**Background**

A builder of robot cells moves small pressed and moulded parts, some flat and some domed. Several gripping points share one vacuum line. When one of them misses its part, the others lose grip. Dust from the parts also reaches the line and its valves. The builder needs a vacuum suction cup with its fitting that deals with both problems.

**Goals**

- Carry 1.3 kg on a flat, dry part at -60 kPa, with a safety factor of two.
- At -90 kPa, hold 31 N straight and 17.8 N sideways.
- Seal on domes with a radius of 15 mm or more.
- With no part present, take at most 0.15 normal litres of air a second from the line.
- Reach -60 kPa within 0.1 s of a -90 kPa line being opened.
- For release, let at least 0.5 normal litres a second into the cup at 1 bar.
- Keep grains over 0.25 mm out of the line. Trapped dirt must be removable on the robot.
- The surface that wears on the parts must be renewable without breaking the pipe joint. Nothing may come off under a straight pull of 45 N.

**Constraints**

- Screws into existing G1/8 or Rp1/8 ports, threaded at least 8 mm deep. The port mouths are not machined flat.
- Fitters carry 10, 13 and 17 mm open-ended spanners.
- At rest, at most 36 mm across and 35 mm long, including the part inside the port.
- At most 10 g.
- Works at 5 to 60 °C, in air with some ozone and on parts with a light oil film.
- No electric supply at the gripping point.
- 20,000 a year, at a unit cost of 4 euros or less with tooling spread over three years.

---

## What 1.3 kg asks of the seal

Twice the weight of 1.3 kg is 1.3 × 9.81 × 2 = 25.5 N. At -60 kPa that needs 25.5 / 0.06 = 425 mm², a circle of 23 mm. At -90 kPa, 31 N needs 344 mm².

A soft lip doesn't keep its full area, because its wall lies down on the part as the vacuum deepens. I give it a sealing edge of 30.8 mm, which encloses 745 mm². The lip is 32 mm across, inside the 36 mm allowed.

## A lip that reaches round a 15 mm dome

On a ball of radius 15 mm, the surface has fallen 15 - √(15² - 11.63²) = 5.5 mm at a 23 mm circle. The lip must reach down that far.

| Shape | Result |
|---|---|
| Flat cup | Stiff sideways, but its lip can't reach down 5.5 mm |
| Bellows | Reaches, but the side load's tipping moment passes through a soft fold |
| Deep cone | Reaches, with no fold in the load path |

I take the cone. It stands at 40° to the axis outside and 41.5° inside, so the wall grows from 1.0 mm at the rim to 1.7 mm in the shoulder. The rim follows the part and the root resists collapse.

A 15 mm ball first touches the cone on a circle of 2 × 15 × cos 41.5° = 22.5 mm. It is then 1.0 mm short of six pads under the roof. The pads end 1.6 mm beyond the metal nose, so they keep the part off it and the air way open.

## Little air in, much air out

Choked air passes about 0.2 normal litres a second per mm² from atmosphere, and 0.4 from 1 bar gauge.

| Air way | No part, limit 0.15 l/s | Release, at least 0.5 l/s |
|---|---|---|
| Open 3.4 mm bore | 1.8, fails | Passes |
| Fixed 0.9 mm hole | 0.13 | 0.25, fails |
| Plunger opened by the part | Near zero | Passes, but it stands where the dome goes |
| Loose disc with a 0.9 mm hole | 0.13 | Passes |

The loose disc wins. Suction lifts it 0.8 mm against a seat and leaves only its hole open. Release air drops it on its feet and flows round it.

The hole has two limits. Above 0.98 mm it takes more than 0.15 l/s. The hollow and passages hold 4.6 cm³, so 0.9 mm reaches -60 kPa in 4.6 / 127 × ln(101/41) = 0.03 s. Below about 0.5 mm it would need more than 0.1 s.

The gap round the disc is π/4 × (5² - 4²), less the feet, or 5.9 mm². A mesh of 0.2 mm openings sits at the cup end, where release air blows it clean and a soft brush reaches it. Its 129 openings give 5.2 mm². Even a third of that area passes 0.5 l/s at 1 bar.

A separate valve housing would add length and another joint. Valve and filter therefore go inside the fitting, and the whole is 31.7 mm long.

## Sealing in a rough port

A parallel thread with a washer needs a flat port face, which these ports lack. An R1/8 taper thread seals in its flanks with tape or compound. The price is a reach that varies with how far it screws in, which the soft cone can take up. The stud is 7.5 mm long, so it can't bottom in an 8 mm port.

Flats of 13 mm suit the middle spanner. At 10 mm they would hardly stand out from the 9.9 mm stud, and 17 mm needs a heavier collar.

## Holding rubber on metal

Rubber bonded to the fitting would hold well, but renewing it breaks the pipe joint. A screwed clamp adds pieces. I push the neck over a 6 mm stem with an 8.6 mm barb, which bears under the cup's flat roof. At 45 N the pressure there is 45 / (π/4 × (8.6² - 6²)) = 1.5 MPa.

Rubber alone could widen and let the barb through. A stiff ring round the neck, 2.5 mm above the barb, prevents that. At the ring's lower edge the stem squeezes the neck's wall from 3.8 to 3.3 mm, or 13%, which makes the air seal.

The hold also rises with the rubber's stiffness. Without friction I estimate 50 N at 50 Shore A, but only 41 N at 45, which is 4 N short. Hardness varies by 5 points from batch to batch, so the cup must change to 55 Shore A; the model still has 50. The softest batch would then be at 50, and its 50 N is 11% above the 45 N asked.

The side load bends the stem most at the collar: 17.8 N × 19.2 mm / 19.0 mm³ = 18 MPa. Even doubled by the notch at the 0.3 mm root radius, that is small for 6061-T6, which stands about 97 MPa in fatigue.

## Materials and processes at 20,000 a year

The fitting holds about 1.2 cm³ of metal. In brass that is 10 g, the whole allowance. In aluminium it is 3.3 g. A plastic taper thread would creep at 60 °C.

Cost decides the small pieces. If a tool costs 5,000 euros, 60,000 pieces in three years carry 8 cents each, less than I expect to pay for turning. Press fits save threads and clips.

| Piece | Material | Process | What it asks of the shape |
|---|---|---|---|
| Cup | Chloroprene, 50 Shore A in the model, to become 55 ± 5 | Compression moulded | Parts at the rim's widest line, off the sealing face; split inserts form the groove |
| Neck ring | PA6 | Injection moulded | Two pins meet half way in the rounded bore |
| Fitting | Aluminium 6061-T6 | Turned, flats milled, anodised black | All bores on one axis |
| Valve seat | PA6 | Injection moulded, gate drilled out | No gate mark on fit or sealing face |
| Filter sleeve | PA6 | Injection moulded round the mesh | Gate on the free end |
| Valve disc | TPU, 90 Shore A | Injection moulded | Gate on the rim between two feet |
| Mesh | Stainless steel 304 | Bought disc, 4 × 0.1 mm | Edge held in the sleeve |

Nitrile rubber stands oil better but cracks in ozone. Silicone tears more easily. Chloroprene copes with both ozone and a light oil film.

## Building and renewing it

1. Drop the disc into the fitting, feet first, and press the seat down to its step.
2. Press the filter sleeve, with its mesh, into the nose.
3. Fold the cup's bead and work the ring into its groove while the neck is empty.
4. Wet the stem and push the cup on with a hollow mandrel under its roof.

A worn cup is pulled off and the fitting stays in its port. A torn mesh is hooked out with its sleeve. To reach the disc, the fitting comes off and the seat is drawn and replaced. There is no cable or hose; air comes through the port.

## Check against the brief

| Target | Verdict |
|---|---|
| 1.3 kg at -60 kPa, factor two | To be tested; I estimate 30 N against 25.5 N |
| 31 N at -90 kPa | To be tested; I estimate 40 N |
| 17.8 N sideways | Open; needs a friction coefficient of 17.8 / 40 = 0.45, which a dry part can give but an oily one hardly will. The builder must say whether oily parts see this load; if so, the lip needs a gripping pattern |
| 15 mm domes | To be tested; 1.0 mm clear of the pads at first contact |
| 0.15 l/s with no part | To be tested; 0.13 calculated, plus any leak at the seat |
| -60 kPa in 0.1 s | To be tested; 0.03 s calculated |
| 0.5 l/s at release | To be tested |
| Grains over 0.25 mm, cleaning in place | Met by sieve size: 0.2 mm openings, reached through the cup |
| Renewal with the pipe joint intact | Met by layout; effort by hand to be tested |
| Nothing off at 45 N | Missed as modelled: I estimate 41 N without friction in the softest batch. The change to 55 Shore A raises that to 50 N, to be tested, above all at 60 °C |
| Port and spanner | Met: R1/8, 7.5 mm stud, 13 mm flats; tightness to be tested |
| 36 × 35 mm | Met: 32 × 31.7 mm |
| 10 g | Met: 6 to 7 g, by the rubber's density |
| 5 to 60 °C, ozone, light oil | To be tested, above all creep of the press fits |
| No electric supply | Met |
| 4 euros | Not costed; moulded small pieces, press fits and a one-piece fitting serve it, but quotes for pieces and tools must settle it before release |

Weak spots, of which the first, third and last stay open:

- Even after the change to 55 Shore A, with the softest rubber and no friction, I estimate that the cup slips off at 50 N, only 5 N above the 45 N asked, and heat may soften it further. Before release the softest batch, at 50 Shore A, must hold 45 N at 60 °C, and the hardest, at 60 Shore A, must seal on the 15 mm dome at 5 °C.
- At first contact with a 15 mm dome the seal encloses 396 mm², so -60 kPa gives about 24 N.
- A small dome pressed in hard may flatten the pads and touch the metal nose. The robot's press-in depth must be limited, to a figure still to be worked out.
- At -20 kPa I expect only 12 to 13 N.
- The valve never shuts fully; every missed part costs some air.
- Fitting the cup dry, and the rubber's fatigue under side load, are not worked out. The rubber neck's life needs the builder's yearly count of grips, which I don't have yet.

design.py (build123d, millimetres) builds the pieces and their assembly, and ends with product, the parts list, where each made piece names the folder of its shop programs. Its other words: bodies: what moves as one, the first standing still; joins: how the copies of a body hold; joints: a tree, each at 0 in the pose drawn; holds_by: the pair that keeps a setting, or hand, or load; stops: copies that meet at the end of a range; order: each copy with the way it comes from, and how far; show: about six seconds of the product at work; stands: false if it is held, hung or bolted down; mounted: what a wall, door or bench holds; part_of: the larger machine; limbs: a latch, tab or flap that bends as part of its piece; carries: the load of its use; yearly: how many are made in a year; spec: the ratings, loads, sizes and flows of such a product; tools: tool points with their payload; tolerances: datums, sizes and fits that matter, by piece.

FILE: design.py
"""Deep vacuum suction cup, 32 mm, on an R1/8 fitting with mesh filter and dual flow valve.

Sucked air passes the mesh in the stem's nose first. It lifts the valve disc against its seat and draws the cup empty through
the disc's orifice, so a cup that finds no part takes little from a shared vacuum.
Blow-off drops the disc on its feet and passes round it, for a quick release, and blows the dirt off the mesh, out of the cup.
"""

import math

from build123d import *


# Cup; heights count from the rim
LIP_D = 32
MOUTH_D = 30.8  # the sealing edge
RIM_H = 0.8  # the rim rounds under from its widest line
CONE_ANGLE = 40  # from the axis
BLEND_R = 5
SHOULDER_D = 18
SHOULDER_Z = 15.2
GROOVE_H = 2
GROOVE_D = 12.6
GROOVE_R = 0.5  # at the groove's roots, and on the ring's edges that lie in them
BEAD_D = 14.5
BEAD_H = 2
NECK_BORE = 5  # free size, which the stem stretches
NECK_LEAD_D = 8.4  # a funnel that takes the stem's nose, so that the barb spreads the neck and does not roll it in
NECK_LEAD_L = 3.2
HOLLOW_ANGLE = 41.5  # wider than the outside, so the wall thins toward the rim
HOLLOW_D = 14.6  # hollow and passages hold 4.6 cm3
HOLLOW_BLEND_R = 5
ROOF_Z = 12.7  # the barb bears under the flat roof, well below the ring and the groove's root
ROOF_R = 1.2
PADS = 6  # they keep a drawn-in part off the metal nose and the air way open
PAD_W = 1.4
PAD_H = 2.7  # a ball of radius 13 seals on the cone before it meets them
PAD_INNER_D = 9.6
CONE_LEAN = 12  # degrees; the far side of the lip gives 5 mm

# Neck ring
RING_D = 14.2

# Fitting; heights count from the collar's underside
COLLAR_D = 15
COLLAR_H = 5
COLLAR_TOP_D = 13.4
COLLAR_CHAMFER = 1.1  # its height
FLATS = 13  # for a 13 mm spanner
STUD_L = 7.5
STUD_ROOT_R = 0.2
TIP_D = 8.1
TIP_CHAMFER = 0.7  # its height
STEM_D = 6  # it squeezes the neck's wall by 13%
STEM_R = 0.3  # at its roots, and on the neck's lower edge
BARB_D = 8.6
BARB_L = 1.1  # it ends behind the cup's pads, clear of a ball of radius 13 under full vacuum
BARB_ANGLE = 37  # its ramp, from the axis
BARB_R = 0.5  # one round crest from the ramp to the back, with no edge to cut the rubber
NOSE_R = 0.3
AIR_D = 3.4
RECESS_D = 7.7  # a spot face round the valve seat, on which the press's punch lands
RECESS_DEPTH = 0.1
SEAT_BORE = 6
CHAMBER_D = 5
FILTER_BORE = 4.5  # H7
PRESS = 0.1  # on the diameter, of valve seat and filter sleeve: it holds and seals them, and each stops on a step
PRESS_BAND = 0.04  # plus or minus, on their moulded diameters
LEAD_L = 0.3  # lead-ins of the bores and of what goes into them
LEAD_ANGLE = 25

# Taper pipe thread R1/8 to ISO 7-1, for a G1/8 or Rp1/8 port; it seals with tape or compound, at 4 N m at most.
THREAD_D = 9.728  # major diameter at the gauge plane
GAUGE_L = 4  # from the tip to the gauge plane
THREAD_PITCH = 0.907
THREAD_TAPER = 1 / 16  # on the diameter
THREAD_DEPTH = 0.581
THREAD_ANGLE = 55
THREAD_ROOT = 0.15  # the rounded root and crest are drawn as flats
THREAD_L = 6.7
THREAD_END_ANGLE = 150  # where the groove ends, about the axis

# Valve seat; heights count from its sealing face, the underside
SEAT_H = 4.6
SEAT_GRIP_H = 3.3  # the press fit ends here and the rest is drafted
SEAT_TOP_D = 5.95
SEAT_D = 3
FUNNEL_D = 5.5
FUNNEL_DEPTH = 2.6

# Filter sleeve and mesh, in the stem's nose; heights count from the end toward the cup
SLEEVE_H = 2.3
SLEEVE_SUNK = 0.1  # behind the nose
MESH_Z = 0.5  # a soft brush reaches it through the cup's mouth
MESH_D = 4
MESH_OPENING = 0.2  # finer than the valve's orifice, ring gap, lift and play
MESH_WIRE = 0.05

# Valve disc; heights count from its feet
VALVE_D = 4
VALVE_T = 0.9
VALVE_H = 3.8  # long enough not to cock in the chamber
VALVE_LIFT = 0.8
VALVE_PLAY = 0.3  # on the diameter, between feet and chamber
ORIFICE_D = 0.9  # it passes 0.13 normal litres a second at most
FEET = 4
FOOT_W = 0.8
FOOT_INNER_D = 3

# Sizes that follow
CUP_H = SHOULDER_Z + GROOVE_H + BEAD_H
ROOT_Z = RIM_H + (LIP_D - SHOULDER_D) / 2 / math.tan(math.radians(CONE_ANGLE))
NECK_L = CUP_H - ROOF_Z
STEM_L = NECK_L + BARB_L
BARB_CORNER_D = BARB_D + 2 * BARB_R * (math.tan(math.radians(45 + BARB_ANGLE / 2)) - 1)  # where ramp and back would meet
NOSE_D = BARB_CORNER_D - 2 * BARB_L * math.tan(math.radians(BARB_ANGLE))
TIP_Z = COLLAR_H + STUD_L
LEAD_W = LEAD_L * math.tan(math.radians(LEAD_ANGLE))
SEAT_DEPTH = RECESS_DEPTH + SEAT_H
CHAMBER_DEPTH = SEAT_DEPTH + VALVE_LIFT + VALVE_H
FILTER_DEPTH = SLEEVE_SUNK + SLEEVE_H
SEAT_OUTER_D = SEAT_BORE + PRESS
SLEEVE_D = FILTER_BORE + PRESS
MESH_T = 2 * MESH_WIRE
MESH_PITCH = MESH_OPENING + MESH_WIRE
FOOT_OUTER_D = CHAMBER_D - VALVE_PLAY
TOP_Z = CUP_H + TIP_Z
SEAT_Z = TOP_Z - SEAT_DEPTH
CHAMBER_Z = TOP_Z - CHAMBER_DEPTH
FILTER_Z = CUP_H - STEM_L + SLEEVE_SUNK

UP = (Align.CENTER, Align.CENTER, Align.MIN)


def thread_major(from_tip):
    """Major diameter of the taper thread, so far from its tip."""
    return THREAD_D + (from_tip - GAUGE_L) * THREAD_TAPER


def corner(section, r, z):
    """The corner of a half section at this radius and height."""
    return section.vertices().sort_by_distance((r, z, 0))[0]


def make_cup():
    throat_z = (MOUTH_D - HOLLOW_D) / 2 / math.tan(math.radians(HOLLOW_ANGLE))
    with BuildPart() as cup:
        with BuildSketch(Plane.XZ) as section:
            with BuildLine():
                TangentArc((LIP_D / 2, RIM_H), (MOUTH_D / 2, 0), tangent=(0, -1))
                Polyline(
                    (LIP_D / 2, RIM_H),
                    (SHOULDER_D / 2, ROOT_Z),
                    (SHOULDER_D / 2, SHOULDER_Z),
                    (GROOVE_D / 2, SHOULDER_Z),
                    (GROOVE_D / 2, SHOULDER_Z + GROOVE_H),
                    (BEAD_D / 2, SHOULDER_Z + GROOVE_H),
                    (BEAD_D / 2, CUP_H),
                    (NECK_LEAD_D / 2, CUP_H),
                    (NECK_BORE / 2, CUP_H - NECK_LEAD_L),
                    (NECK_BORE / 2, ROOF_Z),
                    (HOLLOW_D / 2, ROOF_Z),
                    (HOLLOW_D / 2, throat_z),
                    (MOUTH_D / 2, 0),
                )
            make_face()
            fillet(corner(section, SHOULDER_D / 2, ROOT_Z), BLEND_R)
            fillet(corner(section, HOLLOW_D / 2, throat_z), HOLLOW_BLEND_R)
            fillet(corner(section, HOLLOW_D / 2, ROOF_Z), ROOF_R)
            fillet(corner(section, NECK_BORE / 2, ROOF_Z), STEM_R)
            fillet([corner(section, GROOVE_D / 2, z) for z in (SHOULDER_Z, SHOULDER_Z + GROOVE_H)], GROOVE_R)
        revolve(axis=Axis.Z)
        with BuildSketch(Plane.XY.offset(ROOF_Z - PAD_H)):  # pads, from beside the barb out into the wall
            with PolarLocations(PAD_INNER_D / 2, PADS):
                Rectangle((SHOULDER_D + HOLLOW_D) / 4 - PAD_INNER_D / 2, PAD_W, align=(Align.MIN, Align.CENTER))
        extrude(amount=PAD_H)
    return cup.part


def make_neck_ring():
    with BuildPart() as ring:
        Cylinder(RING_D / 2, GROOVE_H, align=UP)
        Hole(GROOVE_D / 2)
        fillet(ring.edges().filter_by(GeomType.CIRCLE).group_by(SortBy.RADIUS)[0], GROOVE_R)
    return ring.part


def thread_turn(from_tip):
    """One right-hand turn of the thread's groove, which rises and narrows toward the tip."""
    root, z = thread_major(from_tip) / 2 - THREAD_DEPTH, TIP_Z - from_tip
    height = THREAD_DEPTH + THREAD_ROOT / 2  # out past the crest
    mouth = THREAD_ROOT / 2 + height * math.tan(math.radians(THREAD_ANGLE / 2))
    with BuildPart(mode=Mode.PRIVATE) as turn:
        with BuildLine():
            Helix(THREAD_PITCH, THREAD_PITCH, root, center=(0, 0, z), cone_angle=-math.degrees(math.atan(THREAD_TAPER / 2)))
        with BuildSketch(Plane.XZ):
            Polygon((root, z - THREAD_ROOT / 2), (root + height, z - mouth), (root + height, z + mouth), (root, z + THREAD_ROOT / 2), align=None)
        sweep(is_frenet=True)
    return turn.part


def make_fitting():
    with BuildPart() as fitting:
        with BuildSketch(Plane.XZ) as section:
            with BuildLine():
                Polyline(
                    (0, -STEM_L),
                    (NOSE_D / 2, -STEM_L),
                    (BARB_CORNER_D / 2, -NECK_L),
                    (STEM_D / 2, -NECK_L),
                    (STEM_D / 2, 0),
                    (COLLAR_D / 2, 0),
                    (COLLAR_D / 2, COLLAR_H - COLLAR_CHAMFER),
                    (COLLAR_TOP_D / 2, COLLAR_H),
                    (thread_major(STUD_L) / 2, COLLAR_H),
                    (thread_major(TIP_CHAMFER) / 2, TIP_Z - TIP_CHAMFER),
                    (TIP_D / 2, TIP_Z),
                    (0, TIP_Z),
                    close=True,
                )
            make_face()
            fillet(corner(section, thread_major(STUD_L) / 2, COLLAR_H), STUD_ROOT_R)
            fillet(corner(section, NOSE_D / 2, -STEM_L), NOSE_R)
            fillet(corner(section, BARB_CORNER_D / 2, -NECK_L), BARB_R)
            fillet([corner(section, STEM_D / 2, z) for z in (-NECK_L, 0)], STEM_R)
        revolve(axis=Axis.Z)
        with BuildSketch():  # spanner flats
            with PolarLocations(FLATS / 2, 2):
                Rectangle(COLLAR_D - FLATS, COLLAR_D, align=(Align.MIN, Align.CENTER))
        extrude(amount=COLLAR_H, mode=Mode.SUBTRACT)
        with Locations((0, 0, TIP_Z)):  # spot face, valve chamber and air passage
            Hole(RECESS_D / 2, RECESS_DEPTH)
            Hole(CHAMBER_D / 2, CHAMBER_DEPTH)
            Hole(AIR_D / 2)
        with Locations((0, 0, TIP_Z - RECESS_DEPTH)):  # bore of the valve seat
            CounterSinkHole(SEAT_BORE / 2, SEAT_BORE / 2 + LEAD_W, SEAT_H, counter_sink_angle=2 * LEAD_ANGLE)
        with Locations(-Plane.XY.offset(-STEM_L)):  # bore of the filter sleeve
            CounterSinkHole(FILTER_BORE / 2, FILTER_BORE / 2 + LEAD_W, FILTER_DEPTH, counter_sink_angle=2 * LEAD_ANGLE)
        for turn in range(math.ceil(THREAD_L / THREAD_PITCH)):
            add(thread_turn(THREAD_L - turn * THREAD_PITCH), rotation=(0, 0, THREAD_END_ANGLE), mode=Mode.SUBTRACT)
    return fitting.part


def make_valve_seat():
    with BuildPart() as seat:
        with BuildSketch(Plane.XZ):
            with BuildLine():
                Polyline(
                    (SEAT_D / 2, 0),
                    (SEAT_OUTER_D / 2 - LEAD_W, 0),
                    (SEAT_OUTER_D / 2, LEAD_L),
                    (SEAT_OUTER_D / 2, SEAT_GRIP_H),
                    (SEAT_TOP_D / 2, SEAT_H),
                    (FUNNEL_D / 2, SEAT_H),
                    (SEAT_D / 2, SEAT_H - FUNNEL_DEPTH),
                    close=True,
                )
            make_face()
        revolve(axis=Axis.Z)
    return seat.part


def make_mesh():
    count = 2 * int(AIR_D / 2 / MESH_PITCH) + 1
    reach = AIR_D / 2 - MESH_OPENING / 2
    with BuildPart() as mesh:
        with BuildSketch():  # the weave is drawn as a flat grid
            Circle(MESH_D / 2)
            with Locations([p for p in GridLocations(MESH_PITCH, MESH_PITCH, count, count).local_locations if p.position.length < reach]):
                Rectangle(MESH_OPENING, MESH_OPENING, mode=Mode.SUBTRACT)
        extrude(amount=MESH_T)
    return mesh.part


def make_filter_sleeve():
    with BuildPart() as sleeve:
        with BuildSketch(Plane.XZ):
            with BuildLine():
                Polyline(
                    (AIR_D / 2, 0),
                    (SLEEVE_D / 2, 0),
                    (SLEEVE_D / 2, SLEEVE_H - LEAD_L),
                    (SLEEVE_D / 2 - LEAD_W, SLEEVE_H),
                    (AIR_D / 2, SLEEVE_H),
                    close=True,
                )
            make_face()
        revolve(axis=Axis.Z)
        with Locations((0, 0, MESH_Z)):  # the mesh's edge is moulded in
            Cylinder(MESH_D / 2, MESH_T, align=UP, mode=Mode.SUBTRACT)
    return sleeve.part


def make_valve_disc():
    with BuildPart() as valve:
        with BuildSketch():  # the feet guide the disc and hold it off the chamber's floor
            with PolarLocations(FOOT_INNER_D / 2, FEET, start_angle=180 / FEET):
                Rectangle(CHAMBER_D / 2, FOOT_W, align=(Align.MIN, Align.CENTER))
            Circle(FOOT_OUTER_D / 2, mode=Mode.INTERSECT)
        extrude(amount=VALVE_H)
        chamfer(valve.edges().group_by(Axis.Z)[0].filter_by(GeomType.CIRCLE), LEAD_L)
        with Locations((0, 0, VALVE_H - VALVE_T)):
            Cylinder(VALVE_D / 2, VALVE_T, align=UP)
        Hole(ORIFICE_D / 2)
    return valve.part


if __name__ == "__main__":
    assembly = Compound(children=[
        Location((0, 0, CUP_H)) * make_fitting(),  # Fitting-1
        Location((0, 0, CHAMBER_Z)) * make_valve_disc(),  # Valve disc-1
        Location((0, 0, SEAT_Z)) * make_valve_seat(),  # Valve seat-1
        Location((0, 0, FILTER_Z)) * make_filter_sleeve(),  # Filter sleeve-1
        Location((0, 0, FILTER_Z + MESH_Z)) * make_mesh(),  # Mesh-1
        Location((0, 0, 0)) * make_cup(),  # Cup-1
        Location((0, 0, SHOULDER_Z)) * make_neck_ring(),  # Neck ring-1
    ])

# The cup is passive: it has no drives and nothing electric. The robot's ejector supplies -20 to -90 kPa through the thread.
product = {
    "name": "Deep vacuum suction cup 32 mm with R1/8 fitting, mesh filter and dual flow valve",
    "yearly": 20000,
    "part_of": "robot's vacuum gripper",
    "stands": False,
    "mounted": ["Fitting-1"],
    "pieces": {
        "Cup": {"folder": "cup", "material": "rubber CR", "finish": "#373737 rubber"},  # 50 Shore A
        "Neck ring": {"folder": "neck_ring", "material": "PA6", "finish": "#c3cb22 plastic"},
        "Fitting": {"folder": "fitting", "material": "aluminium 6061-T6", "finish": "#232324 anodised",
                    "threads": [{"male": True, "d": THREAD_D, "pitch": THREAD_PITCH, "taper": "1:16", "from": [0, 0, TIP_Z], "to": [0, 0, TIP_Z - THREAD_L]}]},
        "Valve seat": {"folder": "valve_seat", "material": "PA6", "finish": "#d9d8c6 plastic"},
        "Filter sleeve": {"folder": "filter_sleeve", "material": "PA6", "finish": "#d9d8c6 plastic"},
        # The mesh is cleaned by blow-off or a brush; a torn one is hooked out of the nose with its sleeve, and both are changed.
        "Mesh": {"bought": f"woven wire filter mesh disc {MESH_D} x {MESH_T}, opening {MESH_OPENING}, wire {MESH_WIRE}", "material": "stainless steel 304", "finish": "stainless steel", "grams": 0.003},
        "Valve disc": {"folder": "valve_disc", "material": "TPU", "finish": "#c9a45c plastic"},  # 90 Shore A
    },
    "bodies": {"fitting": ["Fitting-1", "Filter sleeve-1", "Mesh-1", "Valve seat-1", "Cup-1", "Neck ring-1"], "valve": ["Valve disc-1"]},
    "joins": [
        ["Filter sleeve-1", "Mesh-1", "overmould"],
        ["Filter sleeve-1", "Fitting-1", "press"],
        ["Valve seat-1", "Fitting-1", "press"],
        ["Neck ring-1", "Cup-1", "snap"],
        ["Cup-1", "Fitting-1", "snap"],
    ],
    # Friction alone holds the seat against suction and the sleeve against blow-off; the bores are gauged before anodising.
    "tolerances": {
        "Fitting": {"features": [
            {"at": [SEAT_BORE / 2, 0, TIP_Z - SEAT_DEPTH / 2], "size": "H7"},
            {"at": [FILTER_BORE / 2, 0, FILTER_DEPTH / 2 - STEM_L], "size": "H7"},
        ]},
        "Valve seat": {"features": [{"at": [SEAT_OUTER_D / 2, 0, SEAT_H / 2], "size": [-PRESS_BAND, PRESS_BAND]}]},
        "Filter sleeve": {"features": [{"at": [SLEEVE_D / 2, 0, SLEEVE_H / 2], "size": [-PRESS_BAND, PRESS_BAND]}]},
    },
    # The valve is a one-way restrictor: on its seat it shuts the wide way, and its orifice always stays open.
    "joints": [{"name": "valve", "type": "slide", "on": "fitting", "moves": "valve", "at": [0, 0, CHAMBER_Z], "axis": [0, 0, 1], "range": [0, VALVE_LIFT], "holds_by": "load"}],
    "stops": [
        {"joint": "valve", "at": 0, "between": ["Valve disc-1", "Fitting-1"]},
        {"joint": "valve", "at": VALVE_LIFT, "between": ["Valve disc-1", "Valve seat-1"]},
    ],
    "limbs": [{"name": "cone", "of": "Cup-1", "box": [[-LIP_D, -LIP_D, -1], [LIP_D, LIP_D, ROOT_Z]], "at": [-SHOULDER_D / 2, 0, ROOT_Z], "axis": [0, -1, 0], "range": [0, CONE_LEAN]}],
    "tools": [{"on": "Cup-1", "at": [0, 0, 0], "payload_kg": 1.3}],
    "carries": [{"on": ["Cup-1"], "newtons": 31}],  # pull-off at -90 kPa
    "order": [
        {"put": ["Fitting-1"]},
        {"put": ["Valve disc-1"], "from": [0, 0, 1], "travel": 13},
        {"put": ["Valve seat-1"], "from": [0, 0, 1], "travel": 6},  # by a punch that bears in its funnel
        # The sleeve is moulded round the mesh and never slid on to it
        {"group": "filter", "steps": [{"put": ["Mesh-1"]}, {"put": ["Filter sleeve-1"], "from": [0, 0, 1], "travel": 6}]},
        {"put": ["@filter"], "from": [0, 0, -1], "travel": 4},  # by a flat punch, which also flattens the gate's vestige
        # The bead is folded to pass through the ring, while the neck is empty
        {"group": "cup", "steps": [{"put": ["Cup-1"]}, {"put": ["Neck ring-1"], "from": [0, 0, 1], "travel": 6}]},
        {"put": ["@cup"], "from": [0, 0, -1], "travel": 10},  # with the stem wetted, by a hollow mandrel under the roof
    ],
    "show": [
        {"move": {"cone": CONE_LEAN / 2}, "seconds": 1.2},  # the lip lands on a slanted part
        {"move": {"valve": VALVE_LIFT}, "seconds": 0.6},  # suction lifts the disc
        {"move": {"cone": CONE_LEAN}, "seconds": 1.8},  # the vacuum draws the cup on to the part
        {"move": {"valve": 0}, "seconds": 0.8},  # blow-off opens the wide way
        {"move": {"cone": 0}, "seconds": 1.4},  # the part is let go
    ],
    "spec": {
        "size": [LIP_D, LIP_D, TOP_Z],
        "grams": 6,
        "mates": [["Fitting-1", "R1/8"]],
        "loads": [
            {"on": "Cup-1", "newtons": 45, "way": [0, 0, -1], "at": [0, 0, ROOF_Z]},  # the cup stays on its stem
            {"on": "Cup-1", "newtons": 17.8, "way": [1, 0, 0], "at": [0, 0, 0]},  # shear at -90 kPa
        ],
        "flows": [
            {"of": "air", "bar": -0.9, "in": [0, 0, FILTER_Z + MESH_Z / 2], "out": [0, 0, TOP_Z - 1], "open": {"valve": VALVE_LIFT}, "bore": ORIFICE_D},  # suction
            {"of": "air", "bar": 1, "in": [0, 0, TOP_Z - 1], "out": [0, 0, FILTER_Z + MESH_Z / 2], "open": {"valve": 0}, "bore": 2.5},
        ],
    },
}
